Thinning and final-felling contractors need a single-grip harvester head for wheeled harvesters. It hangs from the crane, fells a tree, strips its branches, measures it and cuts it to length. The contractor owns the machine and pays for its repairs, often made beside a forest track with hand tools. Wear parts, hoses and valves must therefore be replaceable one at a time, and common spares are preferred.

The head works all year in bark, mud, rain and frost, is knocked by stems and set down on stones. The crane tip takes an eye 80 mm long on a 35 mm pin. The carrier brings 1 inch pressure and return hoses, a leak line, two small oil lines for turning the head, power and a CAN bus. The contractor already stocks 0.404 inch saw chain of 2.0 mm gauge.

| Need | Target or limit |
|---|---|
| Volume | 300 a year |
| Purchase price | about €85,000 |
| Stem felled and fed | up to 550 mm, one cut |
| Stem lifted | 1,000 kg |
| Hanging load with shocks | 30 kN |
| Feed force | at least 20 kN |
| Feed speed | at least 4.5 m/s, not with full force |
| Branch force on a delimbing edge | 36.5 kN (80 mm hardwood) |
| Tilt from upright | at least 110° |
| Turning under the crane | at least 320° |
| Width, fully open | at most 1,500 mm |
| Mass with everything below the crane tip | at most 1,050 kg |
| Log length | within 20 mm on 5 m |
| Free chain speed | at most 40 m/s |
| Oil supply | 28 MPa, 300 l/min |
| Electrical supply | 24 V |
| Electronics | IP67 |

**Design reasoning**

**What the tree asks of the head**

Stem and head together weigh (1,000 + 1,150) × 9.81 = 21 kN, so 30 kN allows a shock factor of 1.4. With the stem level beneath the head, the knives must carry 9.8 kN. Feeding needs 20 kN along the stem without tearing it.

**Getting hold of the stem and moving it**

1. **Three driven rollers.** Two 500 cm³ motors at 28 MPa could give 24 kN alone, but each roller would pass 12 kN through a press of 26 kN, a grip factor of 0.46, while the stem dragged on the frame. I add a driven roller in the spine. Each outer roller then passes 6 kN, a factor of 0.23. On a 550 mm stem, though, the arms press the centre roller with only about 2 × 26 × sin 7° = 6 kN; what the knives add must be worked out.

2. **Series motors.** Each outer motor is in series with one of two 315 cm³ motors on the centre roller, which keeps both sides in step. The roller diameters over the spikes, 370 and 236 mm, have a ratio of 1.57, and the displacements 1.59, so surface speeds match within about 1%. At 14 MPa per motor the outer pair gives 2 × 1,114 Nm / 0.185 m = 12 kN and the centre pair 1,404 / 0.118 = 12 kN.

3. **One cylinder closes both arms.** Two cylinders would need matching to keep the stem central. One 63 mm cylinder between the arms, with a link rod that mirrors their motion, does this and gives one diameter reading. Its shortest lever leaves 6.7 kNm, or 26 kN square to the roller, whose middle lies 262 mm ahead of the pivot.

4. **Shared pivots.** Arms and lower knives turn on the same two 50 mm pins, 684 mm apart. Separate arm pins, one 90 mm hub further out, would take the open width from 1,480 to 1,660 mm.

5. **Four moving knives from two castings.** The blades are symmetrical about their mid-plane, so each pair uses one shape, turned over and set at two heights to let the blades cross. They are cast in 42CrMo4, hardened, then ground to 35°. A fixed top knife of the same steel is bolted on.

**Cutting and measuring**

6. **A 750 mm bar.** From the saw pivot, the far side of a 640 mm stem is 624 + 320 = 944 mm away; the bar tip reaches 948 mm. Its 75° swing covers the whole stem. A 30 cm³ motor drives the 18-tooth sprocket directly. A regulator sealed at 180 l/min gives 6,000 rpm, and at 0.369 m of chain per turn, 36.9 m/s. At 195 l/min the chain would already run at the limit of 40 m/s, where any upward drift risks chain shot; the price is a slightly slower cut.

7. **A separate measuring wheel.** Driven rollers slip and bite to varying depth, so length cannot be counted on them. A 170 mm toothed wheel on a sprung-by-oil rocker drives a 1,024-pulse encoder: 0.52 mm per pulse.

**A frame the contractor can afford and weld**

8. **Cut and bent plate.** A cast frame needs large patterns and still needs boring; at 300 a year, laser-cut plates need no tooling. The price also decides for S355 over thinner high-strength plate. Wear steel of 450 HB goes where the stem rubs (15 mm front plate) and where load concentrates: link rod, arm lugs, right arm roof, side posts, back plate and lower-knife gussets. The cost of this choice is mass, now over the limit: frame and arch must change plate.

9. **Tilt arch.** Two box legs carry the frame on 50 mm pins. Two 63 mm cylinders push on 140 mm levers and give 125° of travel. The rotator stands 80 mm ahead of the pins to bring the empty head near upright.

10. **Hoses beside the rotator.** One turn is enough, so the hoses go round it to a bulkhead on the arch, and no oil swivel is needed.

11. **Separate valves.** A one-piece valve bank would be dearer to replace after one spool fails. ISO 4401 valves on a drilled steel block can be changed singly.

**Each axis: need and supply**

- Tilt: about 22 kNm with the stem level, enough for a 1,000 kg stem centred 2.2 m off, before the head's own moment, still to be worked out; 10.3 kNm at full tilt.
- Knives: with the stem balanced at the head, a quarter of it is 2.5 kN. At their tips the upper knives give 1,990 / 0.543 = 3.7 kN and the lower 1,620 / 0.548 = 3.0 kN.
- Rotator: 2 kNm turns a 10 m, 1,000 kg stem at 0.24 rad/s².
- Saw swing: 680 Nm, or 1.1 kN at 0.6 m. Chain: 110 Nm rated. Both need cutting trials.
- Measuring rocker: 275 Nm, pressing the wheel with about 1.7 kN.
- Hanger pin, 35 mm: 15 kN × 30.5 mm = 458 Nm, 109 MPa.

**How the pieces are made**

- Frame, arch, arms, saw box and covers: laser-cut plate, bent where needed and welded; pivot bores finished in line after welding.
- Hubs and bosses: turned from hollow bar. Pins: 42CrMo4, turned, hardened and ground. Main bushes: phosphor bronze.
- Outer rollers: rolled rim, disc and cold-headed spikes, welded and hardened as one.
- Centre drum: turned and broached. Rocker: cast steel, machined and zinc plated.
- Valve block, bulkhead and drain block: milled and drilled steel.
- Bought: motors, cylinders, rotator, valves, bar, chain, bearings, sensors, hoses and screws.

**Hoses and cables**

Feed hoses loop under the arms. Edge guards line most frame openings that hoses pass, and cables that cross a joint are clipped. One sealed module feeds the valve coils and reads the sensors over M12 plugs.

**Putting it together, and taking it apart**

1. Weld, bore and paint the frame; fit saw, bar and chain.
2. Insert the centre roller, flange on its motors and pin in the measuring unit.
3. Lay in the link rod and arm cylinder and slide in the arms; follow with the lower-knife cylinders and lower knives, then drop in the shared pins.
4. Fit upper knives, top knife, valve block, module and covers.
5. Bolt on feed motors, rollers and guards.
6. Fit the arch with its rotator, then tilt cylinders and hanger. Shim the swing brake last.

Each rear cover comes off with four bolts and each outer roller with ten nuts. The shared pins have M20 threads for drawing them.

**Check against the brief**

| Target | Verdict |
|---|---|
| 300 a year | Plate needs no dies; welding and machining hours per head aren't worked out yet |
| Price | Not costed, which is due before release; shared castings and standard valves serve it, but the stronger plate that the mass calls for adds to it |
| 550 mm stem | Met: 640 mm cut, about 640 mm between open roller spikes |
| 1,000 kg stem | To be tested: the knife forces worked out above cover only a stem balanced at the head. Centred 2.2 m off, it adds 21.6 kNm / 0.78 m = 28 kN to one pair of knives and could fall. Cylinders strong enough for that don't fit beside the knife pivots, so the operator's manual must forbid lifting a heavy stem clear of the ground unless it is gripped at its balance; otherwise its top stays down. Tests must show how far off balance is safe. The brief sets no such condition, so the buyer must be asked |
| 30 kN hanging | Hanger pin 109 MPa, or 327 at its grease hole, against 750 MPa yield; welded arch to be tested |
| 20 kN feed | 24 kN before losses, if the centre roller grips; to be tested |
| 4.5 m/s | To be tested: 150 l/min per side gives 5.2 m/s at the rims, before leakage |
| 36.5 kN branch | To be tested; an upper knife's bushes see 36.5 × 255 / 149 = 62 kN |
| 110° tilt | Met: 125° |
| 320° turning | Rotator 360°; the crane's hoses, not in the model, must be laid out for it |
| 1,500 mm width | Met: 1,480 mm over the roller guards |
| 1,050 kg | **Missed: about 1,150 kg estimated**. Frame and arch must go to thinner high-strength plate after all, sized anew to save at least 100 kg, at a higher price. Each plate's thickness has still to be worked out for strength, stiffness and buckling under the hanging, branch and tilt loads, and its welds for fatigue. The model below lacks the lighter plate, which must be in before release. The first head must be weighed and its welds fatigue-tested, as they gain nothing from stronger plate |
| Length accuracy | To be tested |
| 40 m/s chain | 36.9 m/s as sealed, 3.1 m/s under the limit; regulator to be tested, as a drift from 180 to above 195 l/min would pass it |
| 28 MPa, 300 l/min | Motors, cylinders and valves rated for 28 MPa, the feed valve for 300 l/min; drilled blocks to be proof tested |
| 24 V | Met: 24 V coils, oil pump and encoder |
| IP67 | To be tested |
| Crane tip, carrier lines | Met: 80 mm eye bored 35 mm, DN25 ports, leak port, two ports on the rotator, cable socket |
| Stocked chain | Met: 0.404 inch, 2.0 mm bar and sprocket |
| Mud, frost, knocks | To be tested |

Weak spots still open: the brake's disc spring sits only 0.4 mm from flat, so a wrong shim pack locks the swing; a second spring in series must double that. The rotator has no brake and relies on trapped oil; the buyer must say if it may drift. Stems under about 70 mm are held by roller rims and upper knives, not spikes; trials must show that this feeds them.

design.py (build123d, millimetres) builds the pieces and their assembly, and ends with product, the parts list, where each made piece names the folder of its shop programs. Its other words: bodies: what moves as one, the first standing still; joins: how the copies of a body hold; joints: a tree, each at 0 in the pose drawn; loops: pins that close a linkage; cables: drawn only; order: each copy with the way it comes from, and how far; show: about six seconds of the product at work; stands: false if it is held, hung or bolted down; mounted: what a wall, door or bench holds; part_of: the larger machine; yearly: how many are made in a year; spec: the ratings, loads, sizes and flows of such a product; drives: what moves each axis; tools: tool points with their payload. Part 1 of 5:

FILE: design.py
from collections import namedtuple
from copy import deepcopy
from functools import cache
from math import atan2, copysign, cos, degrees, dist, radians, sin, sqrt, tan

from build123d import *


# ---------------------------------------------------------------- frame
SPINE_T, TROUGH_X, TROUGH_R, WING = 15, 125, 200, 32  # the front plate is flat in the middle and rolled forward into two wings
WALL_X, WALL_T = 125, 12  # walls of the two pockets
BACK_Y, BACK_T, BACK_HALF = 222, 12, 235  # back plate
POST_T = 25  # the side posts hold the top plate and the anchors of the upper knives' cylinders
FLOOR_T, DECK_Z, DECK_T, TANK_Z, LID_T = 10, 200, 15, 300, 6
SHELF_T, LOW_SHELF_Z, HIGH_SHELF_Z, TOP_Z = 20, 520, 950, 1270  # undersides
DIVIDER_Z, SKIN_T, SKIN_R, SLOT_Z = 490, 8, 25, 140  # SLOT_Z: top of the saw's slot
REAR_Y, BOX_ANGLE = 375, 39  # back of the saw box
BOX_FRONT = [(-345, -172), (-376, -260), (-382, -365), (-445, -437)]
BOX_FRONT_R = 100
BOX_NOSE = [(-472, -468), (-565, -468), (-640, -395), (-650, -230)]
BUFFER_X, BUFFER_Z, BUFFER_H = 385, 1005, 30
LIP_HALF, LIP_T, LIP_SAG, LIP_W = 107, 25, 22, 18  # the hollow lip under the centre roller

# ---------------------------------------------------------------- roller arms and rollers
PIVOT, ARM_PIN, TOE, ARM_SWING = (342, -12), 50, 8, 82  # arms and lower knives share these pins
ARM_TUBE, HUB_D, BUSH_FLANGE = 90, 88, 3
SHIM = 3  # a pack of 0 to 6 at one end of each hub takes up what the welded plates stray
NIPPLE_GUARD = (28, 4, 13)  # diameter, wall and height of the ring round an arm's grease nipple
ROLLER_U, ROLLER_Z, FACE_V = 133, 772, 115  # roller axis beside the pivot, its height, and the motor's seat ahead of the pivot
OCTAGON, FACE_T, ARM_PLATE_T, ARM_DEPTH = 316, 20, 15, 100
CAP_FLAT, CAP_DEPTH, CAP_T = 150, 70, 5  # faceted motor cap
ARM_LEVER, REAR_LEVER_ANGLE, FRONT_LEVER_ANGLE = 116, 138, -75
ARM_EYE_R, ARM_ROOT, LINK_HALF = 29, 41, (23, 22, 53, 22)  # half widths
COLLAR_R = ARM_TUBE / 2 + 14  # of floor and roof, round the tube
LUG_HEEL, LUG_WRAP = 66, 80  # half width of a lug's heel, and the angle that it reaches round the tube
ROOF_NECK_ANGLE, ROOF_NECK_R = -115, 15  # where the right roof leaves its collar in front, and its blend behind
ARM_LUG_Z, BASE_LUG_Z, LINK_Z, LINK_T = (808, 873), (816, 865), 889, 25  # the fork for the cylinder's base is narrower, so that its pin ends under the link
MOTOR_PILOT, MOTOR_FLANGE_T, MOTOR_PCD = 215, 18, 268
MOTOR_SCREW_ANGLES = [middle + 17 * k for middle in (90, 270) for k in range(-2, 3)]
RIM_D, RIM_T, RIM_FROM, RIM_W = 330, 10, 87, 120
DISC_AT, DISC_T, DISC_PILOT, STUD_PCD, STUDS = 165, 12, 92.8, 140, 10
SPIKE_D, SPIKE_H, SPIKE_ROWS, SPIKE_PITCH, SPIKES_ROUND = 26, 20, 5, 23, 20
GUARD_R, GUARD_ARC, GUARD_ROLL, GUARD_W, GUARD_SCREW_R, GUARD_FLANGE_T = 214, 110, 106, 220, 186, 15
CENTRE_Y, CENTRE_Z, CENTRE_D, CENTRE_W, CENTRE_WEB = 100, 350, 206, 190, 120
STUD_D, STUD_H, STUD_ROWS = 18, 15, (-80, -52, -24, 24, 52, 80)  # spikes of the centre roller
SPLINE_MINOR, SPLINE_MAJOR, SPLINE_W, SPLINES = 42, 48, 8, 8  # ISO 14, centred on the minor diameter
CENTRE_PILOT, CENTRE_FLANGE_T, CENTRE_SCREWS = 100, 18, [(x, y) for x in (-50, 50) for y in (-50, 50)]
MOTOR_SEAT, MOTOR_SEAT_T = 134, 14  # the two seats are faced and bored in line after welding

# ---------------------------------------------------------------- knives
KNIFE_PIVOT, KNIFE_PIN, KNIFE_HUB_D, BOSS_D, KNIFE_BOSS_L = (183, 88), 40, 78, 80, 102
UPPER_BLADE_Z, UPPER_RAM_Z, UPPER_LEVER_ANGLE, UPPER_SWING, UPPER_ANCHOR_X = 1054, 1035, 146, 103, -200
LOWER_BLADE_Z, LOWER_RAM_Z, LOWER_LEVER_ANGLE, LOWER_SWING = {1: 283, -1: 389}, 256, 222, 98
LOWER_POSE = {1: -2, -1: 2}
LOWER_ANCHOR, ANCHOR_HALF, ANCHOR_TOP, ANCHOR_RIB_T = (266, 305), 35, 292, 25
KNIFE_LEVER, LUG_T, LUG_R, FORK_GAP, ANCHOR_REACH = 80, 12, 27, 28, 50
UPPER_LUG_ROOT = 47  # half width: the upper lugs reach half round their hub
BLADE_DRAFT, BLADE_BEVEL, EDGE_ANGLE = 1.5, 11, 35
CAST_LAND, EDGE_LAND = 1.8, 0.2  # an edge is cast blunt, and ground sharp after hardening
RUN_OUT = (1, 0.15, 0, 0, 0, 0, 0, 0.25, 0.7, 1)  # how much of the cast land each section of a blade keeps: the edge runs out at root and tip
# Along the inner face, from the pivot: x, y, heading, height, ridge.
UPPER_BLADE = [(-8, -92, 6, 130, 30), (67, -88, -5, 124, 38), (137, -108, -32, 108, 44), (192, -168, -60, 92, 46), (219, -248, -81, 84, 44),
               (219, -348, -97, 76, 40), (197, -440, -110, 64, 35), (176, -490, -116, 54, 29), (166, -510, -118, 42, 22), (162, -518, -118, 22, 13)]
LOWER_BLADE = [(-16, -72, -44, 114, 30), (22, -108, -44, 114, 38), (64, -150, -48, 110, 44), (113, -212, -60, 102, 46), (144, -290, -77, 94, 44),
               (149, -373, -96, 86, 40), (128, -458, -110, 74, 35), (105, -512, -116, 60, 29), (95, -532, -118, 44, 22), (91, -540, -118, 22, 13)]
UPPER_ROOT, LOWER_ROOT, ROOT_H = [(-18, -28), (-4, -80), (67, -78), (142, -99), (178, -130), (50, 14), (20, 22)], [(-6, -36), (-1, -70), (30, -100), (108, -186), (140, -238), (72, -40), (50, 10), (20, 20)], 60
GUSSET = [(0, 0), (14, -50), (44, -86), (103, -142, 200), (140, -200, 3), (116, -85, 300), (86, 26, 12), (30, 30)]
TOP_KNIFE_R, TOP_KNIFE_Y, TOP_KNIFE_T, TOP_FOOT_T, TOP_FOOT_Y = 700, -3, 20, 18, 88  # its face stands proud of the front plate, level with the centre drum
TOP_KNIFE_HALF = 277
TOP_EDGE = [(0, 123), (55, 122), (110, 110), (165, 92), (220, 74), (275, 56), (330, 38)]  # x, height of the edge
TOP_PANEL = [(144, -10), (140, 54, 12), (45, 86, 60)]
TOP_BOLTS = [(x, 64) for x in (-125, -45, 45, 125)]

# ---------------------------------------------------------------- measuring unit
ROCKER_PIVOT, ROCKER_L, ROCKER_LEAN, ROCKER_SWING = (55, 755), 164, 26, 46  # pushed right in, the teeth lie 26 behind the front plate
ROCKER_BEAM, ROCKER_FORK_X, ROCKER_LEVER, BARREL_D, BARREL_X = 50, 84, 62, 76, (-100, -16)
WHEEL_D, WHEEL_T, WHEEL_TEETH, WHEEL_PCD, WHEEL_PILOT = 170, 12, 36, 84, 40
ROCKER_PLATE_T, ROCKER_PLATE_SCREWS = 3, [(4, 10), (22, 10), (40, 10), (13, -10), (31, -10)]
WHEEL_ANCHOR, ROCKER_BOSS_D, ROCKER_BOSS_L = (202, 686), 48, 14
BEARING_D, BEARING_BORE, BEARING_W, BEARING_X, BEARING_END, ENCODER_PCD = 52, 25, 15, -84, -24, 64  # two sealed 6205

# ---------------------------------------------------------------- saw
SAW_PIVOT, SAW_Z, SAW_SWING, SAW_NECK = (140, 285), 55, 75, 80
BAR_T, BAR_TAIL, BAR_NOSE, BAR_HALF, NOSE_R, CHAIN_H, CHAIN_PITCH, GAUGE = 6, 72, 912, 50, 36, 9, 10.26, 2  # 750 from the seat to the tip
SPROCKET_R, SPROCKET_TEETH, SEAT_L, SEAT_HALF, SEAT_T, BAR_SCREWS = 56, 18, 215, 38, 25, (115, 185)
SEAT_RELIEF = (64, 4)  # reach and depth of the step that clears sprocket and chain
BAR_TRAVEL, BAR_OIL, OIL_GROOVE = (-8, 22), (150, -22), (6, 2)  # inward to put the chain on, outward as it wears; the bar's oil hole; the seat's groove over it
TENSION_PIN, TENSION_PIN_D, TENSION_NUT, TENSION_Z = (160, 22), 10, (18, 19), 10  # a screw in the seat draws a nut, whose pin carries the bar outward
SAW_HUB_D, SAW_HUB_Z, SAW_RAM_Z, SAW_LEVER, SAW_LEVER_ANGLE = 112, (69, 184), 140, 90, 250
SAW_MOTOR_SCREWS = [(x, y) for x in (-62, 62) for y in (-32, 32)]
FILLER = (-404, -248)
OIL_PUMP, PICKUP, OIL_CLIPS, OIL_WAY = (-120, 300), (-520, -428), [(-385, -135), (-215, 35)], 45  # the tank's outlet; the clips and heading of its hose under the deck

# ---------------------------------------------------------------- tilt arch and rotator
TILT, TILT_PIN, TILT_SWING, TILT_LEVER, TILT_LEVER_ANGLE = (260, 620), 50, 125, 140, -65  # (y, z)
CHEEK_X, CHEEK_T, TILT_ANCHOR = (236, 321), 20, (378, 1290)
BRACE, KNEE_X = (100, 120, 10, 20), 316  # depth, height, wall and corner of the tube that takes the tilt torque to the pocket wall
ARCH_Y, ARCH_T, ARCH_DEPTH, ARCH_REAR_T = 186, 20, 108, 12
LEG_IN, LEG_BOX, LEG_OUT, ARCH_OPEN_Z, SHOULDER_Z, SHOULDER_ANGLE, CROWN_Z = 350, 390, 432, 1352, 1362, 33, 1510
LEG_END_Z, TILT_BOSS_D, TILT_BOSS_X, VENT = 650, 84, (347, 397), (148, 1374)
ARCH_INSET, ARCH_CORNER_R = 42, 50
ROTATOR_Y = 180  # ahead of the tilt pins, so that the empty head hangs within 5 degrees of upright
ROTATOR_PCD, ROTATOR_PILOT, PILOT_DEPTH, HANGER_PIN_Z, HANGER_L, ROTATOR_EYE_W = 212, 100, 9, 265, 190, 62
HANGER_PIN, HANGER_HEAD, HANGER_HEAD_T, HANGER_SCREWS, HANGER_PCD = 35, 84, 10, 10, 66
BRAKE_DISC, BRAKE_SPRING = (82, 4), (71, 36, 4, 4.4)  # the swing brake: a lining's diameter and thickness; its disc spring's diameter, bore, thickness and fitted height
BRAKE_SHIM, SPRING_SHIM = 1, 3  # a pack of 0 to 2 behind each lining fills the welded fork, and one of 0 to 6 under the spring sets its height
HANGER_GAP = ROTATOR_EYE_W + 2 * (BRAKE_DISC[1] + BRAKE_SHIM)

# ---------------------------------------------------------------- hydraulics and controls
BLOCK_W, BLOCK_T, BLOCK_L, BLOCK_Z = 130, 94, 590, 530
GALLERY_X, GALLERY_DEPTH, GALLERY_D, WORK_DEPTH = {"P": -0.8, "T": -32.5}, 68, 22, 38
# The valve faces of ISO 4401, from the corner screw, with y downward: their middle, the drill and place of the ports, and the screws by thread.
# lean: how far the foot of a drilling lies aside of its mouth, to keep clear of its neighbours.
Pattern = namedtuple("Pattern", "middle drill ports screws lean")
ISO_4401 = {3: Pattern((20.25, 15.5), 6.5, {"P": (21.5, 25.9), "T": (21.5, 5.1), "A": (12.7, 15.5), "B": (30.2, 15.5)},
                       {5: [(0, 0), (40.5, -0.75), (40.5, 31.75), (0, 31)]}, {"T": (0, 12)}),
            5: Pattern((27, 23), 10.5, {"P": (27, 6.3), "T": (3.2, 32.5), "A": (16.7, 21.4), "B": (37.3, 21.4)},
                       {6: [(0, 0), (54, 0), (54, 46), (0, 46)]}, {"A": (-10, 9), "B": (10, 9)}),
            7: Pattern((50.8, 34.95), 17.5, {"P": (50, 14.3), "T": (18.3, 14.3), "A": (34.1, 55.6), "B": (65.9, 55.6)},
                       {10: [(0, 0), (101.6, 0), (101.6, 69.9), (0, 69.9)], 6: [(34.1, -1.6), (50, 71.5)]}, {})}
WORK_PORT = {3: (14, 8), 5: (22, 12), 7: (27, 18)}  # by valve size: thread and drilling
VALVE_SEAT, VALVE_H, VALVE_THREAD, REGULATOR_T = {3: 42, 5: 58, 7: 40}, {3: 42, 5: 58, 7: 140}, {3: 10, 5: 14, 7: 18}, 55  # height under the screws and in all; depth of the screws' threads
# Port A comes out on the right and B on the left, so that a spanner has room at each. outlets: 0 a straight fitting, 1 an elbow, 2 a tee; aim: of each, from downward toward the rear.
Section = namedtuple("Section", "at size outlets aim", defaults=[0, (0, 0)])
SECTIONS = {"lower knives": Section(46, 3, 2, (10, 10)), "saw swing": Section(94, 3), "saw motor": Section(165, 7, 1, (45, 70)), "feed": Section(281, 7, 2, (50, 50)),
            "arms": Section(364, 5), "wheel": Section(424, 3), "tilt": Section(484, 5, 1, (55, 55)), "upper knives": Section(544, 3, 2, (-112, -112))}
INLET_AT, INLET_SIDE, INLET_AIM, SENSOR_AT = 318, {"P": 1, "T": -1}, 75, 456
BLOCK_SCREWS = [(x, y) for x in (-55, 55) for y in (11, BLOCK_L - 11)]
BULKHEAD, BULKHEAD_Z, BULK_SCREWS, CRANE_SOCKET = (270, 100, 78), 1400, [(-88, 20), (88, 20)], (-110, 60)
DRAIN, DRAIN_Z, DRAIN_SCREWS = (110, 50, 40), 470, [(-40, 39), (40, 39)]  # gathers the leak oil of the five motors
CASE, CASE_Z, EAR_L, CASE_FLOOR, BOARD, BOARD_Z, BOARD_T = (214, 110, 26), 1183, 20, 5, (186, 82), 10, 1.6
BOARD_POCKET, LOW_POCKET, POCKET_R, GASKET_T, GASKET_SET, CASE_LID_T = (188, 84), (166, 79), 11, 2, 1.6, 4
BOARD_SCREWS = [(x, y) for x in (-88, 88) for y in (-12, 12)]
LID_SCREWS = [(x, y) for x in (-101, -50, 0, 50, 101) for y in (-49, 49)] + [(-101, 0), (101, 0)]
CASE_EARS = [(x, y) for x in (-117, 117) for y in (-25, 25)]
SOCKETS, SUPPLY_SOCKET = [(25 * k, y) for y in (-32, 32) for k in range(-3, 4)], (-70, 0)
SOCKET_PINS, SUPPLY_PINS = (5, 1.3), (5.15, 1.7)  # pin circle and hole of M12 sockets: A-coded, four pins round a fifth; L-coded, four pins
SOCKET_OF = {name: k for k, name in enumerate(["saw motor", "lower knives", "wheel", "upper knives", "tilt", "arms", "saw swing",
                                               "feed", "oil pressure", "bus", "diameter", "length", "pump", "saw position"])}
COVER_X, COVER_T = 226, 3
HOOD = [(237, 1250), (352, 1250), (580, 1040), (640, 600)]
TAIL = [(640, 597), (690, 560), (676, 470), (490, 204), (378, 204)]
HOOD_SCREWS, TAIL_SCREWS = [(258, 1200), (258, 990)], [(354, 390), (354, 315)]
GROMMETS = {"Deck grommet": (90, 56, 20, DECK_T), "Wall grommet": (124, 70, 20, WALL_T), "Back grommet": (84, 50, 20, BACK_T)}  # the window that each lines, and its plate
DECK_WINDOW, WALL_WINDOW, BACK_WINDOW = (0, 268), (134, 706), (145, 1097)
# A clip takes the pull off the plug of each cable that crosses a joint: x and z on the back plate, the cable's diameter, and whether it runs up or down.
CLIPS = {"saw position": (-150, 1020, 6, -1), "diameter": (-176, 1020, 6, -1), "length": (-202, 1020, 6, -1), "supply": (175, 1165, 9, 1), "bus": (203, 1165, 6, 1)}
CLIP_REACH, CLIP_T = 15, 2
NOTCH_W, NOTCH_L, TRIM_W, TRIM_T = 200, 200, 10, 2  # the hoses enter between the two covers

# ---------------------------------------------------------------- standard sizes
PLAY = 0.06  # comes off a pin
PRESS, BUSH_CLOSES = 0.08, 0.1  # a bush is bored over size, as its bore closes when it is pressed in
END_PLAY, CLIP_PLAY = 0.5, 0.8  # along the axis, between welded plates
PITCH = {3: 0.5, 4: 0.7, 5: 0.8, 6: 1, 8: 1.25, 10: 1.5, 12: 1.75, 16: 2, 20: 2.5, 22: 1.5, 24: 1.5, 27: 2, 33: 2, 14: 1.5}
CORE = {d: round(d - pitch, 1) for d, pitch in PITCH.items()}
SOCKET_HEAD = {3: (5.5, 2.5), 4: (7, 3), 5: (8.5, 4), 6: (10, 5), 8: (13, 6), 10: (16, 8), 12: (18, 10), 16: (24, 14)}  # ISO 4762: head, key
HEXAGON = {10: (16, 6.4), 12: (18, 7.5), 16: (24, 10), 20: (30, 12.5)}  # ISO 4017: across flats, height
CIRCLIP = {12: (11.5, 1, 2.5), 25: (23.9, 1.2, 3.5), 30: (28.6, 1.5, 4), 80: (76.5, 2.5, 7.5)}  # DIN 471: groove, thickness, width
KEEPER = {25: (6, 20, 52), 30: (8, 23, 60)}  # a screw through its head keeps a pin from turning and from working out: thread, its radius, the head
PIN_HEAD_T = 6
Fitting = namedtuple("Fitting", "thread flats ferrule high reach length")  # reach and length: of an elbow, along and across its stud
FITTINGS = {14: Fitting(11, 19, 18, 44, 36, 54), 22: Fitting(13, 27, 25, 52, 62, 72), 27: Fitting(13, 32, 31, 58, 72, 88), 33: Fitting(15, 41, 42, 70, 92, 115)}  # by thread: DN6, DN12, DN16, DN25
TEE_REACH = 58
Ram = namedtuple("Ram", "bore rod tube closed stroke pin eye_w neck ports lead sensor base_w", defaults=[False, None])  # ports: their angle round the barrel; lead: the way each hose leaves, 0 straight out
# Each cylinder bottoms within two degrees of the ends of its axis, and is its stop.
TILT_RAM = Ram(63, 36, 73, 550, 250, 30, 63, 50, 0, (-1, -1))
ARM_RAM = Ram(63, 36, 73, 510, 307, 30, 48, 68, 0, (1, -1), True, 32)
UPPER_RAM = Ram(50, 25, 60, 318, 125, 25, 26, 38, 90, (1, -1))
LOWER_RAM = Ram(50, 25, 60, 253, 121, 25, 26, 36, 0, (1, -1))
SAW_RAM = Ram(40, 22, 50, 270, 110, 25, 26, 40, 0, (1, 0), True)
WHEEL_RAM = Ram(25, 14, 33, 126, 50, 12, 16, 18, 180, (0, 0))


# ---------------------------------------------------------------- ways of drawing
LOW = (Align.CENTER, Align.CENTER, Align.MIN)
HIGH = (Align.CENTER, Align.CENTER, Align.MAX)
Blank = namedtuple("Blank", "face t bends base")  # a plate in the flat; a bend is (from, to, angle, inside radius)


def toward(r, angle, about=(0, 0)):
    return (about[0] + r * cos(radians(angle)), about[1] + r * sin(radians(angle)))


def heading(a, b):
    return degrees(atan2(b[1] - a[1], b[0] - a[0]))


def ring_of(r, count, start=0, about=(0, 0)):
    return [toward(r, start + 360 * k / count, about) for k in range(count)]


def both(points):
    return [(side * p[0], *p[1:]) for side in (1, -1) for p in points]


def symmetric(half):
    """The corners of a whole outline, from those of its right half."""
    return [*half, *[(-p[0], *p[1:]) for p in reversed(half)]]


def outline(*corners):
    """A closed sketch through corners (x, y) or (x, y, corner radius)."""
    edges, spots = [], [Vector(c[0], c[1]) for c in corners]
    for k, corner in enumerate(corners):
        here = spots[k]
        back, on = (spots[k - 1] - here).normalized(), (spots[(k + 1) % len(spots)] - here).normalized()
        r, half = (corner[2] if len(corner) > 2 else 0), radians(back.get_angle(on)) / 2
        edges.append([here + back * r / tan(half), here + (back + on).normalized() * (r / sin(half) - r), here + on * r / tan(half)] if r else [here])
    with BuildSketch(mode=Mode.PRIVATE) as sketch:
        with BuildLine():
            for last, this in zip([edges[-1], *edges], edges):
                if (last[-1] - this[0]).length > 1e-6:
                    Line(last[-1], this[0])
                if len(this) == 3:
                    ThreePointArc(*this)
        make_face()
    return sketch.sketch


def holes(d, *spots):
    with Locations(*spots):
        Circle(d / 2, mode=Mode.SUBTRACT)


def window(width, height, r, *spots):
    with Locations(*spots):
        RectangleRounded(width, height, r, mode=Mode.SUBTRACT)


def plate(sketch, t):
    with BuildPart() as flat:
        extrude(sketch, amount=t, dir=(0, 0, 1))
    return flat.part


def turned(profile):
    """A piece about z from its half section, (radius, z) corners."""
    with BuildPart() as body:
        with BuildSketch(Plane.XZ):
            add(outline(*profile))
        revolve(axis=Axis.Z)
    return body.part


def rod(d, start, end, mode=Mode.ADD):
    """A round feature between two points of the piece that is being built."""
    start, end = Vector(start), Vector(end)
    with Locations(Plane(start, z_dir=end - start)):
        Cylinder(d / 2, (end - start).length, align=LOW, mode=mode)


def drilled(d, start, way, depth, core=None, thread=0):
    """A drilled hole with its point; with core, the first thread mm are tapped d and the rest is the core hole."""
    r = (core or d) / 2
    mouth = [(d / 2, 0), (d / 2, thread), (r, thread)] if core else [(r, 0)]
    return turned([(0, 0), *mouth, (r, depth), (0, depth + r / tan(radians(59)))]).moved(Plane(start, z_dir=way).location * Rot(0, 0, 180))


def k_factor(r, t):
    return 0.38 if r <= t else 0.43 if r <= 3 * t else 0.5


def allowance(angle, r, t):
    return radians(abs(angle)) * (r + k_factor(r, t) * t)


def unroll(path, t, r):
    """Where the bends of a strip lie, and its length. Its underside runs through path, and its thickness lies to the right."""
    marks, run, setback = [], 0, 0
    for a, b, c in zip(path, path[1:], path[2:]):
        turn = (heading(a, b) - heading(b, c) + 180) % 360 - 180
        before, setback = setback, (r + t if turn > 0 else r) * tan(radians(abs(turn)) / 2)
        run += dist(a, b) - before - setback + allowance(turn, r, t)
        marks.append((run - allowance(turn, r, t) / 2, turn))
    return marks, run + dist(*path[-2:]) - setback


def across(marks, r, low, high):
    return [((s, low), (s, high), turn, r) for s, turn in marks]


def formed(blank):
    """The plate as cut and bent: flat panels, and a round zone at each bend."""
    if not blank.bends:
        return plate(blank.face, blank.t)
    t, zones = blank.t, []
    for a, b, angle, r in blank.bends:
        frame = Pos((a[0] + b[0]) / 2, (a[1] + b[1]) / 2) * Rot(0, 0, heading(a, b) - 90)
        width, length = allowance(angle, r, t), dist(a, b) + 0.02
        zones.append((frame * Face.make_rect(width, length), frame, width, length, angle, r))
    panels = list(blank.face.cut(*[zone[0] for zone in zones]).faces())
    first = min(panels, key=lambda panel: panel.distance_to(Vector(blank.base)))
    todo, done, solids = [(first, Location())], [first], []
    while todo:
        panel, place = todo.pop()
        solids.append(place * Solid.extrude(panel, (0, 0, t)))
        for strip, frame, width, length, angle, r in [zone for zone in zones if zone[0].distance_to(panel) < 1e-4]:
            zones = [zone for zone in zones if zone[0] is not strip]
            frame = frame * Rot(0, 0, 180 * ((frame.inverse() * panel).center().X > 0)) * Pos(-width / 2, 0)
            axis_z = t + r if angle > 0 else -r
            curl = lambda x: Pos(0, 0, axis_z) * Rot(0, -angle * x / width, 0) * Pos(-x, 0, -axis_z)
            hinge = Axis((0, 0, axis_z), (0, -copysign(1, angle), 0))
            solids += [place * frame * metal for metal in bent_zone(frame.inverse() * blank.face, t, width, length, curl, hinge, abs(angle))]
            for child in [p for p in panels if p not in done and p.distance_to(strip) < 1e-4]:
                done.append(child)
                todo.append((child, place * frame * curl(width) * frame.inverse()))
    with BuildPart() as bent:
        add(solids[0].fuse(*solids[1:], tol=2e-3).clean())
    return bent.part


def bent_zone(face, t, width, length, curl, hinge, angle):
    """The metal of one bend: a part of a cylinder's wall, cut to the outline."""
    def wall(low, high):
        return Solid.revolve(Face(Wire.make_polygon([(0, low, 0), (0, high, 0), (0, high, t), (0, low, t)])), angle, hinge)

    def wrapped(edge, z):
        return Edge.make_spline([(curl(p.X) * Pos(p.X, p.Y, z)).position for p in edge.positions([k / 16 for k in range(17)])])

    def in_metal(solid):
        points, triangles = deepcopy(max(solid.faces().filter_by(GeomType.CYLINDER), key=lambda f: f.area)).tessellate(0.5)
        a, b, c = max(([points[k] for k in corners] for corners in triangles), key=lambda c: (c[1] - c[0]).cross(c[2] - c[0]).length)
        p = (a + b + c) / 3
        return face.is_inside((width * degrees(atan2(p.X, abs(hinge.position.Z) - p.Z * copysign(1, hinge.position.Z))) / angle, p.Y, 0))

    within = lambda margin: Compound(face.intersect(Pos(width / 2, 0) * Face.make_rect(width + 2 * margin, length))).faces()
    boxes = [part.bounding_box() for part in within(0)]
    if abs(sum(width * box.size.Y for box in boxes) - sum(part.area for part in within(0))) < 0.05:
        return [wall(box.min.Y, box.max.Y) for box in boxes]
    metal = [wall(-length / 2 - 1, length / 2 + 1)]
    for wire in [wire for part in within(1) for wire in part.wires()]:
        cutter = Shell([Face.make_surface_from_curves(wrapped(edge, -1), wrapped(edge, t + 1)) for edge in wire.edges()])
        metal = [solid for piece in metal for solid in piece.split(cutter, Keep.ALL)]
    return [solid for solid in metal if in_metal(solid)]


def blade_section(spot, way, height, ridge, blunt):
    """Across a blade: flat toward the stem, a bevel at each edge, a round ridge on the back."""
    lean = tan(radians(BLADE_DRAFT))
    edges = []
    for up in (1, -1):
        top = height / 2
        rise = min(BLADE_BEVEL, 0.35 * ridge, 0.25 * top)
        lip, land = (top * lean, up * top), (top * lean + blunt, up * (top - 0.1 * blunt))
        heel = (top * lean + EDGE_LAND + rise, up * (top - rise / tan(radians(EDGE_ANGLE))))
        flank = (heel[0] + 0.72 * (ridge - heel[0]), 0.56 * heel[1])
        edges += [Edge.make_line((0, 0), lip), Edge.make_line(lip, land), Edge.make_line(land, heel),
                  Edge.make_bezier(heel, (flank[0], 0.8 * heel[1]), (ridge - 0.05 * abs(flank[1]), flank[1]), (ridge, 0))]
    return Wire(edges[:4] + [e.reversed() for e in edges[:3:-1]]).moved(Plane((*spot, 0), x_dir=(*toward(1, way + 90), 0), z_dir=(*toward(1, way), 0)).location)


def blade(rows, root, hub_d, land):
    """A cast blade about its pivot, parted at its middle: the curved blade, the root that carries it, and a drafted seat for the hub."""
    seat, top = hub_d / 2 + 0.05, ROOT_H
    with BuildPart() as cast:
        add(Solid.make_loft([blade_section(row[:2], *row[2:], land + kept * (CAST_LAND - land)) for row, kept in zip(rows, RUN_OUT)]))
        for (x, y, way, height, ridge), inward in ((rows[0], 1), (rows[-1], -1)):  # draft on both ends
            lean = inward * (0.2 + height * tan(radians(BLADE_DRAFT)))
            end = Plane((x, y, 0), x_dir=(*toward(1, way), 0), z_dir=(*toward(1, way - 90), 0))
            extrude(end * outline((-inward, -height), (lean, -height), (0.2 * inward, 0), (lean, height), (-inward, height)), amount=ridge + 5, both=True, mode=Mode.SUBTRACT)
        extrude(outline(*root), amount=ROOT_H / 2, both=True, taper=2)
        add(turned([(0, -top), (seat + top * tan(radians(1.1)), -top), (seat, 0), (seat + top * tan(radians(1.1)), top), (0, top)]), mode=Mode.SUBTRACT)
    return cast.part


def beside(path, d):
    """The corners of a path that runs d to the right of another."""
    ways = [heading(a, b) for a, b in zip(path, path[1:])]
    turns = [(u, (v - u + 180) % 360 - 180) for u, v in zip([ways[0], *ways], [*ways, ways[-1]])]
    return [toward(d / cos(radians(turn / 2)), way + turn / 2 - 90, p) for p, (way, turn) in zip(path, turns)]


def rounded(path, r, t=0):
    """A path's corners with the radii that the underside of a bent strip has there."""
    turns = [(heading(a, b) - heading(b, c) + 180) % 360 - 180 for a, b, c in zip(path, path[1:], path[2:])]
    return [path[0], *[(*p, r + t if turn > 0 else r) for p, turn in zip(path[1:], turns)], path[-1]]


def crossing(a, way_a, b, way_b):
    return toward(dist(a, b) * sin(radians(way_b - heading(a, b))) / sin(radians(way_b - way_a)), way_a, a)


def flat(sketch, t):
    return Blank(sketch.face(), t, [], None)


def lever(reach, r, root):
    """Along x; it tapers from the half width root to an eye of radius r."""
    lean = atan2(root - r, reach)
    tip = r * tan(radians(45) - lean / 2)
    return outline((0, -tip - (reach + r) * tan(lean)), (reach + r, -tip, r), (reach + r, tip, r), (0, tip + (reach + r) * tan(lean)))


def pin_eye(pin, centre, root=180):
    """The bore for a pin, and toward the plate's root the thread for its keeper screw."""
    holes(pin, centre)
    holes(KEEPER[pin][0], toward(KEEPER[pin][1], root, centre))


def lug(reach, r, pin, hub_d, t, root=None):
    """A lever that is welded to a hub."""
    with BuildSketch() as sketch:
        add(lever(reach, r, root or r))
        holes(hub_d + 0.2, (0, 0))
        pin_eye(pin, (reach, 0))
    return flat(sketch, t)


def tube_profile(d, bore, length):
    return [(bore / 2 + 1, 0), (d / 2 - 1, 0), (d / 2, 1), (d / 2, length - 1), (d / 2 - 1, length), (bore / 2 + 1, length), (bore / 2, length - 1), (bore / 2, 1)]


def pin_profile(d, grip, head, head_h=PIN_HEAD_T):
    """A headed pin, pointing down, with a DIN 471 groove beyond its grip."""
    (groove, t, _), r, end, near = CIRCLIP[d], (d - PLAY) / 2, -grip - 6.5, -grip - CLIP_PLAY
    return [(0, end), (r - 1, end), (r, end + 1), (r, near - t - 0.1), (groove / 2, near - t - 0.1), (groove / 2, near), (r, near),
            (r, 0), (head / 2, 0), (head / 2, head_h - 1), (head / 2 - 1, head_h), (0, head_h)]


def bush_profile(bore, flange, length):
    """A flanged bush; its seat is 10 larger than its pin, and the flange takes the thrust."""
    r, out, t = (bore + BUSH_CLOSES) / 2, (bore + 10 + PRESS) / 2, BUSH_FLANGE - END_PLAY
    return [(r + 0.8, -length), (out - 0.5, -length), (out, 1.5 - length), (out, 0), (flange / 2, 0), (flange / 2, t), (r + 0.8, t), (r, t - 0.8), (r, 0.8 - length)]


Bore = namedtuple("Bore", "at way d depth tap thread pitch", defaults=(None, 0, None))


def tapped(at, way, d, thread):
    return Bore(at, way, CORE[d], thread + 3 * PITCH[d], d, thread)


def grease_way(top, z, pin):
    """From the thread of a nipple in a pin's head, down its axis, and out at z."""
    return [Bore((0, 0, top), (0, 0, -1), 7, top - z + 2, 8, 8, 1), Bore((0, pin / 2, z), (0, -1, 0), 4, pin / 2)]


def drill_all(bores):
    if bores:
        add([drilled(b.tap or b.d, b.at, b.way, b.depth, b.d if b.tap else None, b.thread) for b in bores], mode=Mode.SUBTRACT)


# ---------------------------------------------------------------- ways of placing
def at(x, y, z, z_dir=(0, 0, 1), x_dir=None):
    return Plane((x, y, z), x_dir=x_dir or ((0, 1, 0) if z_dir[0] and not z_dir[1] else (1, 0, 0) if not z_dir[0] else (0, 0, 1)), z_dir=z_dir).location


def facing(y):
    """For a plate drawn in (x, z), from y toward the front."""
    return at(0, y, 0, (0, -1, 0))


def sideways(x):
    """For a plate drawn in (y, z), from x toward the right."""
    return at(x, 0, 0, (1, 0, 0))


def along(path):
    """For an upright strip that starts on a path of the plan."""
    way = heading(*path[:2])
    return at(*path[0], 0, (*toward(1, way - 90), 0), (*toward(1, way), 0))


def left(place, flip="y", t=0):
    """The place on the other side for a piece that is its own mirror image about the plane named; a plate of thickness t is turned over."""
    plane, other = Plane(place * Pos(0, 0, t)), lambda v: Vector(-v.X, v.Y, v.Z)
    return Plane(other(plane.origin), x_dir=other(plane.x_dir) * (-1 if flip == "x" else 1), z_dir=other(plane.z_dir) * (-1 if flip == "z" else 1)).location


def pair(place, flip="y", t=0):
    return [place, left(place, flip, t)]


def turned_over(place, t):
    return pair(place, "z", t)


def spot(place, *point):
    return [round(v, 3) for v in (place * Pos(*point)).position]


def way_of(place, *way):
    return [round(b - a, 5) for a, b in zip(place.position, (place * Pos(*way)).position)]


# ---------------------------------------------------------------- layout
BACK_FACE = BACK_Y + BACK_T
HIGH_SHELF_TOP, LOW_SHELF_TOP, TOP_TOP = HIGH_SHELF_Z + SHELF_T, LOW_SHELF_Z + SHELF_T, TOP_Z + SHELF_T
ROLL_END = TROUGH_X + allowance(WING, TROUGH_R, SPINE_T)  # measured in the flat


def wing(s, behind=0):
    """The point of the plan that lies s along the right wing of the front plate."""
    return toward(s - ROLL_END, -WING, toward(TROUGH_R + behind, 90 - WING, (TROUGH_X, -TROUGH_R)))


TANGENT = crossing(wing(ROLL_END), -WING, PIVOT, 90 - WING)
RIM_R = round(dist(TANGENT, PIVOT) - SKIN_T, 1)  # inside the rims that guard the pivots
RIM_X = PIVOT[0] + RIM_R
RIM_CORNER = toward(RIM_R / cos(radians(45 + WING / 2)), -45 - WING / 2, PIVOT)
WING_END = round(ROLL_END + dist(wing(ROLL_END), TANGENT)) - 12
RIM_START = crossing(RIM_CORNER, -WING, wing(WING_END), 90 - WING)
TROUGH_CORNER = (TROUGH_X + (TROUGH_R + SPINE_T) * tan(radians(WING / 2)), SPINE_T, TROUGH_R + SPINE_T)
SHELF_TIP = [TROUGH_CORNER, wing(WING_END, SPINE_T), RIM_START, (*RIM_CORNER, RIM_R)]
BUFFER_Y = ARCH_Y - BUFFER_H
BOX_START = 251
FRONT_PATH = [*[(-x, y) for x, y in (wing(BOX_START), wing(BOX_START + 55))], *BOX_FRONT[:-1], BOX_NOSE[0]]
TANK_CORNER = toward(212, BOX_ANGLE, BOX_NOSE[-1])
NOSE_PATH = [*BOX_NOSE, TANK_CORNER]
BACK_PATH = [TANK_CORNER, crossing(TANK_CORNER, BOX_ANGLE, (0, REAR_Y), 0), (RIM_X, REAR_Y)]
TANK_END = toward(22, heading(*BOX_FRONT[:2]), beside(FRONT_PATH, SKIN_T)[2])
TANK_PATH = [crossing(TANK_END, 145, beside(NOSE_PATH, SKIN_T)[-1], BOX_ANGLE), TANK_END]

ARM = Pos(*PIVOT) * Rot(0, 0, TOE)
MOTOR = ARM * at(ROLLER_U, -FACE_V, ROLLER_Z, (0, -1, 0))
MOTORS = pair(MOTOR, "x")
ARM_TOP, ARM_BOTTOM, FACET = ROLLER_Z + OCTAGON / 2, ROLLER_Z - OCTAGON / 2, OCTAGON * tan(radians(22.5))
ARM_RAM_Z = (ARM_LUG_Z[0] + ARM_PLATE_T + ARM_LUG_Z[1]) / 2
REAR_PIN = toward(ARM_LEVER, REAR_LEVER_ANGLE, PIVOT)
FRONT_PIN = both([toward(ARM_LEVER, FRONT_LEVER_ANGLE, PIVOT)])[1]
CENTRE = at(0, CENTRE_Y, CENTRE_Z, (1, 0, 0))
MOTOR_SEAT_X = WALL_X + WALL_T + MOTOR_SEAT_T
CENTRE_MOTORS = pair(CENTRE * Pos(0, 0, MOTOR_SEAT_X), "x")

FLIP = Pos(0, 0, HIGH_SHELF_TOP + TOP_Z) * Rot(0, 180, 0)  # the left upper knife is the right one turned over
UPPER = [Pos(*KNIFE_PIVOT), FLIP * Pos(*KNIFE_PIVOT)]
UPPER_HUB_L = TOP_Z - HIGH_SHELF_TOP - KNIFE_BOSS_L - 2 * BUSH_FLANGE - SHIM
UPPER_ANCHOR = (UPPER_ANCHOR_X, BACK_Y - ANCHOR_REACH)
LOWER = {side: Pos(*PIVOT) * Rot(0, 0, LOWER_POSE[side]) for side in (1, -1)}
DECK_BOSS_L = 22
LOWER_HUB_Z = DECK_Z + DECK_BOSS_L + BUSH_FLANGE
LOWER_HUB_L, ARM_TUBE_L = LOW_SHELF_Z - SHIM - BUSH_FLANGE - LOWER_HUB_Z, HIGH_SHELF_Z - SHIM - LOW_SHELF_TOP - 2 * BUSH_FLANGE
FORK = (-FORK_GAP / 2 - LUG_T, FORK_GAP / 2)  # undersides of a fork's lugs, from its middle
FORK_W = FORK_GAP + 2 * LUG_T

ROCKER = Pos(0, *ROCKER_PIVOT) * Rot(-90 - ROCKER_LEAN, 0, 0)
WHEEL = ROCKER * at(0, ROCKER_L, 0, (1, 0, 0))
SAW = Pos(*SAW_PIVOT) * Rot(0, 0, 180 + BOX_ANGLE)
SAW_ANCHOR = toward(ANCHOR_REACH + SKIN_T, BOX_ANGLE - 90, toward(392.5, BOX_ANGLE, TANK_CORNER))
OIL_CLIP_SCREWS = [toward(CLIP_REACH, OIL_WAY - 90, clip) for clip in OIL_CLIPS]
TILT_EYE = toward(TILT_LEVER, TILT_LEVER_ANGLE, TILT)
CHEEK_GAP = CHEEK_X[1] - CHEEK_X[0] - CHEEK_T
TILT_RAM_X, ARCH_BACK = (CHEEK_X[0] + CHEEK_X[1] + CHEEK_T) / 2, ARCH_Y + ARCH_T + ARCH_DEPTH
ROTATOR = Pos(0, ROTATOR_Y, CROWN_Z + SHELF_T)
BLOCK = at(0, BACK_FACE + BLOCK_T, BLOCK_Z, (0, 1, 0), (-1, 0, 0))
MODULE = at(0, BACK_FACE, CASE_Z, (0, 1, 0), (-1, 0, 0))
DRAIN_BLOCK = at(0, BACK_FACE, DRAIN_Z, (0, 1, 0), (-1, 0, 0))
BULK = at(0, ARCH_BACK + ARCH_REAR_T, BULKHEAD_Z, (0, 1, 0), (-1, 0, 0))


def ram_places(base, eye, axis):
    """Where the barrel and the rod of a cylinder stand, between its two pins."""
    return [Plane(end, x_dir=Vector(eye) - Vector(base), z_dir=axis).location for end in (base, eye)]


def lower_ram(side):
    eye = toward(KNIFE_LEVER, LOWER_LEVER_ANGLE + LOWER_POSE[side], PIVOT)
    return ram_places((side * LOWER_ANCHOR[0], LOWER_ANCHOR[1], LOWER_RAM_Z), (side * eye[0], eye[1], LOWER_RAM_Z), (0, 0, -side))


TILT_RAMS = [ram_places((side * TILT_RAM_X, *TILT_ANCHOR), (side * TILT_RAM_X, *TILT_EYE), (1, 0, 0)) for side in (1, -1)]
ARM_RAMS = [ram_places((-REAR_PIN[0], REAR_PIN[1], ARM_RAM_Z), (*REAR_PIN, ARM_RAM_Z), (0, 0, 1))]
UPPER_RAMS = [[over * place for place in ram_places((*UPPER_ANCHOR, UPPER_RAM_Z), (*toward(KNIFE_LEVER, UPPER_LEVER_ANGLE, KNIFE_PIVOT), UPPER_RAM_Z), (0, 0, 1))] for over in (Location(), FLIP)]
LOWER_RAMS = [lower_ram(1), lower_ram(-1)]
SAW_RAMS = [ram_places((*SAW_ANCHOR, SAW_RAM_Z), (*toward(SAW_LEVER, SAW_LEVER_ANGLE, SAW_PIVOT), SAW_RAM_Z), (0, 0, 1))]
WHEEL_RAMS = [ram_places((ROCKER_FORK_X, *WHEEL_ANCHOR), spot(ROCKER, ROCKER_FORK_X, ROCKER_LEVER, 0), (1, 0, 0))]


# ---------------------------------------------------------------- frame and saw box
def front_plate_blank():
    end, roll = WING_END, (TROUGH_X + ROLL_END) / 2
    with BuildSketch() as sketch:
        add(outline((-BOX_START, SLOT_Z), (-190, SLOT_Z), (-105, 168), (105, 168), (175, 130), (end, 130), (end, 205), (185, 205), (150, 228), (148, 300), (152, 369),
                    (205, 440), (215, 490), (275, 516), (275, 544), (225, 566), (205, 610), (205, 725), (190, 771), (203, 812), (205, 925), (245, HIGH_SHELF_Z), (end, HIGH_SHELF_Z),
                    (end, 985), (48, 985, 8), (51, 1166, 10), (142, TOP_Z), (-20, TOP_Z), (-22, 1106, 10), (-99, 1026, 10), (-215, 1003), (-end, 1003),
                    (-end, HIGH_SHELF_Z), (-250, HIGH_SHELF_Z), (-84, 925, 6), (-84, 856, 8), (-178, 848), (-198, 826), (-205, 610), (-225, 566), (-275, 544), (-275, 516),
                    (-166, 492), (-158, 425), (-164, 357), (-196, 258), (-228, 218), (-BOX_START, 218)))
        add(outline(*symmetric([(LIP_HALF + 0.5, SLOT_Z), (LIP_HALF + 0.5, DECK_Z), (112, DIVIDER_Z), (122, 799, 6)])), mode=Mode.SUBTRACT)  # the pockets of the centre roller and the measuring wheel
    return Blank(sketch.face(), SPINE_T, across([(roll, WING), (-roll, WING)], TROUGH_R, 120, TOP_TOP), (0, 900))


def make_front_plate():
    return formed(front_plate_blank())


def pocket_wall_blank():
    with BuildSketch() as sketch:
        add(outline((SPINE_T, DECK_Z), (BACK_Y, DECK_Z), (BACK_Y, HIGH_SHELF_Z), (SPINE_T, HIGH_SHELF_Z), (SPINE_T, 926), (180, 926, 20), (180, 792, 20), (SPINE_T, 792)))
        holes(CENTRE_PILOT + 4, (CENTRE_Y, CENTRE_Z))
        holes(25, ROCKER_PIVOT)
        window(*GROMMETS["Wall grommet"][:3], WALL_WINDOW)  # hoses and the encoder's lead
        holes(20, (BACK_Y - 50, LOW_SHELF_TOP + 24))  # vents the brace
    return flat(sketch, WALL_T)


def make_pocket_wall():
    return formed(pocket_wall_blank())


def motor_seat_blank():
    with BuildSketch() as sketch:
        RectangleRounded(MOTOR_SEAT, MOTOR_SEAT, 16)
        holes(CENTRE_PILOT, (0, 0))
        holes(12, *CENTRE_SCREWS)
    return flat(sketch, MOTOR_SEAT_T + 1)


def make_motor_seat():
    return plate(motor_seat_blank().face, MOTOR_SEAT_T)


def hollow_edge(y):
    """The corners of an edge that follows the stem across the lower pocket, from left to right."""
    return [(-LIP_HALF, y), (0, y + 1.5 * LIP_SAG, 260), (LIP_HALF, y)]


def lower_lip_blank():
    rear = SPINE_T + LIP_SAG + LIP_W
    return flat(outline(*hollow_edge(0), (LIP_HALF, SPINE_T), (WALL_X, SPINE_T), (WALL_X, rear, 15), (-WALL_X, rear, 15), (-WALL_X, SPINE_T), (-LIP_HALF, SPINE_T)), LIP_T)


def make_lower_lip():
    return formed(lower_lip_blank())


def back_plate_blank():
    with BuildSketch() as sketch:
        add(outline(*symmetric([(WALL_X + WALL_T, DECK_Z), (WALL_X + WALL_T, HIGH_SHELF_Z - 10, 8), (BACK_HALF, HIGH_SHELF_Z - 10), (BACK_HALF, TOP_Z)])))
        window(150, 190, 30, (0, 360))  # bark falls out here
        window(*GROMMETS["Back grommet"][:3], *both([BACK_WINDOW]))  # hoses of the upper knives
        holes(8, *[(x, DRAIN_Z + y) for x, y in DRAIN_SCREWS])
        holes(10, *[(x, BLOCK_Z + y) for x, y in BLOCK_SCREWS])
        holes(6, *[(x, CASE_Z + y) for x, y in CASE_EARS], *[(x - CLIP_REACH, z) for x, z, _, _ in CLIPS.values()])
    return flat(sketch, BACK_T)


def make_back_plate():
    return formed(back_plate_blank())


def divider_blank():
    return flat(outline(*symmetric([(111.5, 0), (111.5, SPINE_T), (WALL_X, SPINE_T), (WALL_X, BACK_Y)])), SKIN_T)


def make_divider():
    return formed(divider_blank())


def low_shelf_blank():
    start = (WALL_X + WALL_T, SPINE_T)
    with BuildSketch() as sketch:
        add(outline((TROUGH_X, SPINE_T), TROUGH_CORNER, (*crossing(wing(WING_END, SPINE_T), -WING, (PIVOT[0] + 58, 0), 90), 58), (PIVOT[0] + 58, 40, 80), (CHEEK_X[1] + CHEEK_T + 4, 160, 80), (CHEEK_X[1] + CHEEK_T + 4, BACK_Y), (TROUGH_X, BACK_Y)))
        with Locations(start):
            Rectangle(100, 1000, align=(Align.MAX, Align.CENTER), mode=Mode.SUBTRACT)
        holes(ARM_PIN, PIVOT)
    return flat(sketch, SHELF_T)


def make_low_shelf():
    return formed(low_shelf_blank())


def high_shelf_blank():
    with BuildSketch() as sketch:
        add(outline(*symmetric([*SHELF_TIP, (RIM_X, BUFFER_Y), (290, BUFFER_Y, 20), (BACK_HALF + POST_T, BACK_Y)])))
        holes(ARM_PIN, *both([PIVOT]))
        holes(KNIFE_PIN, *both([KNIFE_PIVOT]))
    return flat(sketch, SHELF_T)


def make_high_shelf():
    return formed(high_shelf_blank())


def top_plate_blank():
    with BuildSketch() as sketch:
        add(outline((-BACK_HALF, -32, 8), (0, 26, 800), (BACK_HALF, -32, 8), (BACK_HALF, BACK_FACE), (-BACK_HALF, BACK_FACE)))
        holes(KNIFE_PIN, *both([KNIFE_PIVOT]))
        holes(16, *TOP_BOLTS)
    return flat(sketch, SHELF_T)


def make_top_plate():
    return formed(top_plate_blank())

def side_post_blank():
    foot = HIGH_SHELF_TOP
    return flat(outline((130, foot), (BACK_FACE, foot), (BACK_FACE, TOP_TOP, 10), (20, TOP_TOP), (20, 1256), (186, 1256, 28), (186, foot + 15, 28), (130, foot + 15)), POST_T)


def make_side_post():
    return formed(side_post_blank())


def rim_path(rear):
    return [RIM_START, RIM_CORNER, (RIM_X, rear)]


def rim_strip(rear, low, high, rise, side=1):
    marks, length = unroll(rim_path(rear), SKIN_T, RIM_R)
    corners = [(0, low), (length, low), (length, rise), *([(marks[0][0] + 130, high)] if rise != high else []), (0, high)]
    return Blank(outline(*[(s, side * z) for s, z in corners]).face(), SKIN_T, across(marks, RIM_R, side * low, side * high), (3, side * (low + 5)))


def right_rim_blank():
    return rim_strip(BUFFER_Y, HIGH_SHELF_Z, 985, 1030)


def make_right_rim():
    return formed(right_rim_blank())


def left_rim_blank():
    return rim_strip(BUFFER_Y, HIGH_SHELF_Z, 1003, 1030, -1)


def make_left_rim():
    return formed(left_rim_blank())


def deck_rim_blank():
    return rim_strip(REAR_Y, 130, 205, 205)


def make_deck_rim():
    return formed(deck_rim_blank())


def buffer_plate_blank():
    with BuildSketch() as sketch:
        add(outline((296, HIGH_SHELF_TOP), (RIM_X, HIGH_SHELF_TOP), (RIM_X, 1030), (345, 1078, 22), (296, 1030)))
        holes(22, (345, 1040))  # lashing eye
        holes(8, (BUFFER_X, BUFFER_Z))
    return flat(sketch, FLOOR_T)


def make_buffer_plate():
    return formed(buffer_plate_blank())


def box_front_blank():
    marks, length = unroll(FRONT_PATH, SKIN_T, BOX_FRONT_R)
    length -= 6.1  # leaves a vee for the weld to the nose
    sketch = outline((0, SLOT_Z), (length, SLOT_Z), (length, TANK_Z), (marks[1][0] - 14, TANK_Z), (marks[1][0] - 62, 218, 16), (0, 218))
    return Blank(sketch.face(), SKIN_T, across(marks, BOX_FRONT_R, SLOT_Z, TANK_Z), (10, 180))


def make_box_front():
    return formed(box_front_blank())


def box_nose_blank():
    marks, length = unroll(NOSE_PATH, SKIN_T, SKIN_R)
    with BuildSketch() as sketch:
        add(outline((0, FLOOR_T), (length, FLOOR_T), (length, TANK_Z), (0, TANK_Z), (0, SAW_Z + 18), (32, SAW_Z + 18, 8), (32, SAW_Z - 18, 8), (0, SAW_Z - 18)))  # notched for the tip of the bar, tensioned right out
        window(70, 100, 12, ((marks[2][0] + length) / 2 + 10, 95))  # chips blow out here
    return Blank(sketch.face(), SKIN_T, across(marks, SKIN_R, FLOOR_T, TANK_Z), (10, 180))


def make_box_nose():
    return formed(box_nose_blank())


def box_back_blank():
    marks, length = unroll(BACK_PATH, SKIN_T, SKIN_R)
    top = DECK_Z - DECK_T
    with BuildSketch() as sketch:
        add(outline((0, FLOOR_T), (length - 80, FLOOR_T), (length, 130), (length, top), (205, top), (205, 100, 12), (123, 100, 12), (123, top), (0, top)))  # notched for the pivot pin's bolt
        window(70, 80, 12, (60, 80), (290, 80))
    return Blank(sketch.face(), SKIN_T, across(marks, SKIN_R, FLOOR_T, top), (10, 100))


def make_box_back():
    return formed(box_back_blank())


def box_floor_blank():
    walls = rounded([*NOSE_PATH[:-1], BACK_PATH[1], (RIM_X - 80, REAR_Y)], SKIN_R, SKIN_T)
    with BuildSketch() as sketch:
        add(outline(*walls, (RIM_X - 80, 230, 30), (60, 190, 200), (-235, -48, 300), (-345, -190, 200), (-385, -400, 90)))
        holes(140, SAW_PIVOT)  # the way to the sprocket
        holes(22, *[toward(-x, BOX_ANGLE, SAW_PIVOT) for x in BAR_SCREWS])  # and to the bar's screws
        holes(56, SAW_ANCHOR)  # to the pin of the saw's cylinder
        holes(30, PICKUP)  # for the key of the tank's outlet
        holes(16, *OIL_CLIP_SCREWS)  # and to the screws of its hose's clips
    return flat(sketch, FLOOR_T)


def make_box_floor():
    return formed(box_floor_blank())


def deck_blank():
    front, nose = beside(FRONT_PATH, SKIN_T), beside(NOSE_PATH, SKIN_T)
    corner = crossing(front[-2], heading(*front[-2:]), nose[0], heading(*nose[:2]))
    inside = [front[0], *[(*p, BOX_FRONT_R + SKIN_T) for p in front[1:4]], (*front[4], BOX_FRONT_R), corner, *[(*p, SKIN_R) for p in nose[1:-1]], nose[-1]]
    with BuildSketch() as sketch:
        add(outline(*SHELF_TIP, (RIM_X, REAR_Y), (-340, REAR_Y, 20), (-410, 60, 60), (-420, toward(83, BOX_ANGLE, TANK_CORNER)[1] + 4), TANK_CORNER, *inside[::-1],
                    both([wing(BOX_START, SPINE_T)])[1], both([TROUGH_CORNER])[1], *hollow_edge(SPINE_T)))
        holes(ARM_PIN, *both([PIVOT]))
        holes(SAW_NECK + 0.2, SAW_PIVOT)
        holes(10, *[(SAW_PIVOT[0] + x, SAW_PIVOT[1] + y) for x, y in SAW_MOTOR_SCREWS])
        holes(8, *[(OIL_PUMP[0] + x, OIL_PUMP[1]) for x in (-40, 40)])
        holes(24, PICKUP)
        holes(6, *OIL_CLIP_SCREWS)
        window(*GROMMETS["Deck grommet"][:3], DECK_WINDOW)
    return flat(sketch, DECK_T)


def make_deck():
    return formed(deck_blank())


def tank_end_blank():
    with BuildSketch() as sketch:  # the raised nose of the saw box holds the chain oil
        add(outline((0, DECK_Z), (dist(*TANK_PATH), DECK_Z), (dist(*TANK_PATH), TANK_Z), (0, TANK_Z)))
    return flat(sketch, SKIN_T)


def make_tank_end():
    return formed(tank_end_blank())


def tank_lid_blank():
    with BuildSketch() as sketch:
        add(outline((*FRONT_PATH[2], 10), *rounded(FRONT_PATH[2:], BOX_FRONT_R, SKIN_T)[1:], *rounded(NOSE_PATH, SKIN_R, SKIN_T)[1:-1], (*TANK_CORNER, 10), (-440, -105, 30)))
        holes(24, FILLER)
    return flat(sketch, LID_T)


def make_tank_lid():
    return formed(tank_lid_blank())


def cheek_blank():
    with BuildSketch() as sketch:  # carries the tilt pin and the tilt cylinder's eye
        add(outline((114, LOW_SHELF_TOP), (BACK_Y, LOW_SHELF_TOP), (BACK_Y, 500), (TILT_EYE[0] + 30, 432, 38), (TILT_EYE[0] + 50, 520, 38), (TILT[0] + 45, 675, 50), (114, 666, 25)))
        holes(TILT_PIN, TILT)
        pin_eye(TILT_RAM.pin, TILT_EYE)
    return flat(sketch, CHEEK_T)


def make_cheek():
    return formed(cheek_blank())


BRACE_L = CHEEK_X[0] - WALL_X - WALL_T


def make_brace():
    depth, height, wall, r = BRACE
    with BuildPart() as brace:
        with BuildSketch():
            RectangleRounded(depth, height, r)
            window(depth - 2 * wall, height - 2 * wall, r - wall, (0, 0))
        extrude(amount=BRACE_L)
    return brace.part


def anchor_lug_blank():
    with BuildSketch() as sketch:
        half = [(-ANCHOR_REACH, ANCHOR_HALF), (-16, ANCHOR_HALF), (LUG_R, LUG_R - 2, 25)]
        add(outline(*half, *[(x, -y, *r) for x, y, *r in half[::-1]]))
        pin_eye(25, (0, 0))
    return flat(sketch, LUG_T)


def make_anchor_lug():
    return formed(anchor_lug_blank())


def anchor_post_blank():
    return flat(outline(*symmetric([(ANCHOR_HALF, DECK_Z), (ANCHOR_HALF, ANCHOR_TOP)])), SHELF_T)


def make_anchor_post():
    return formed(anchor_post_blank())
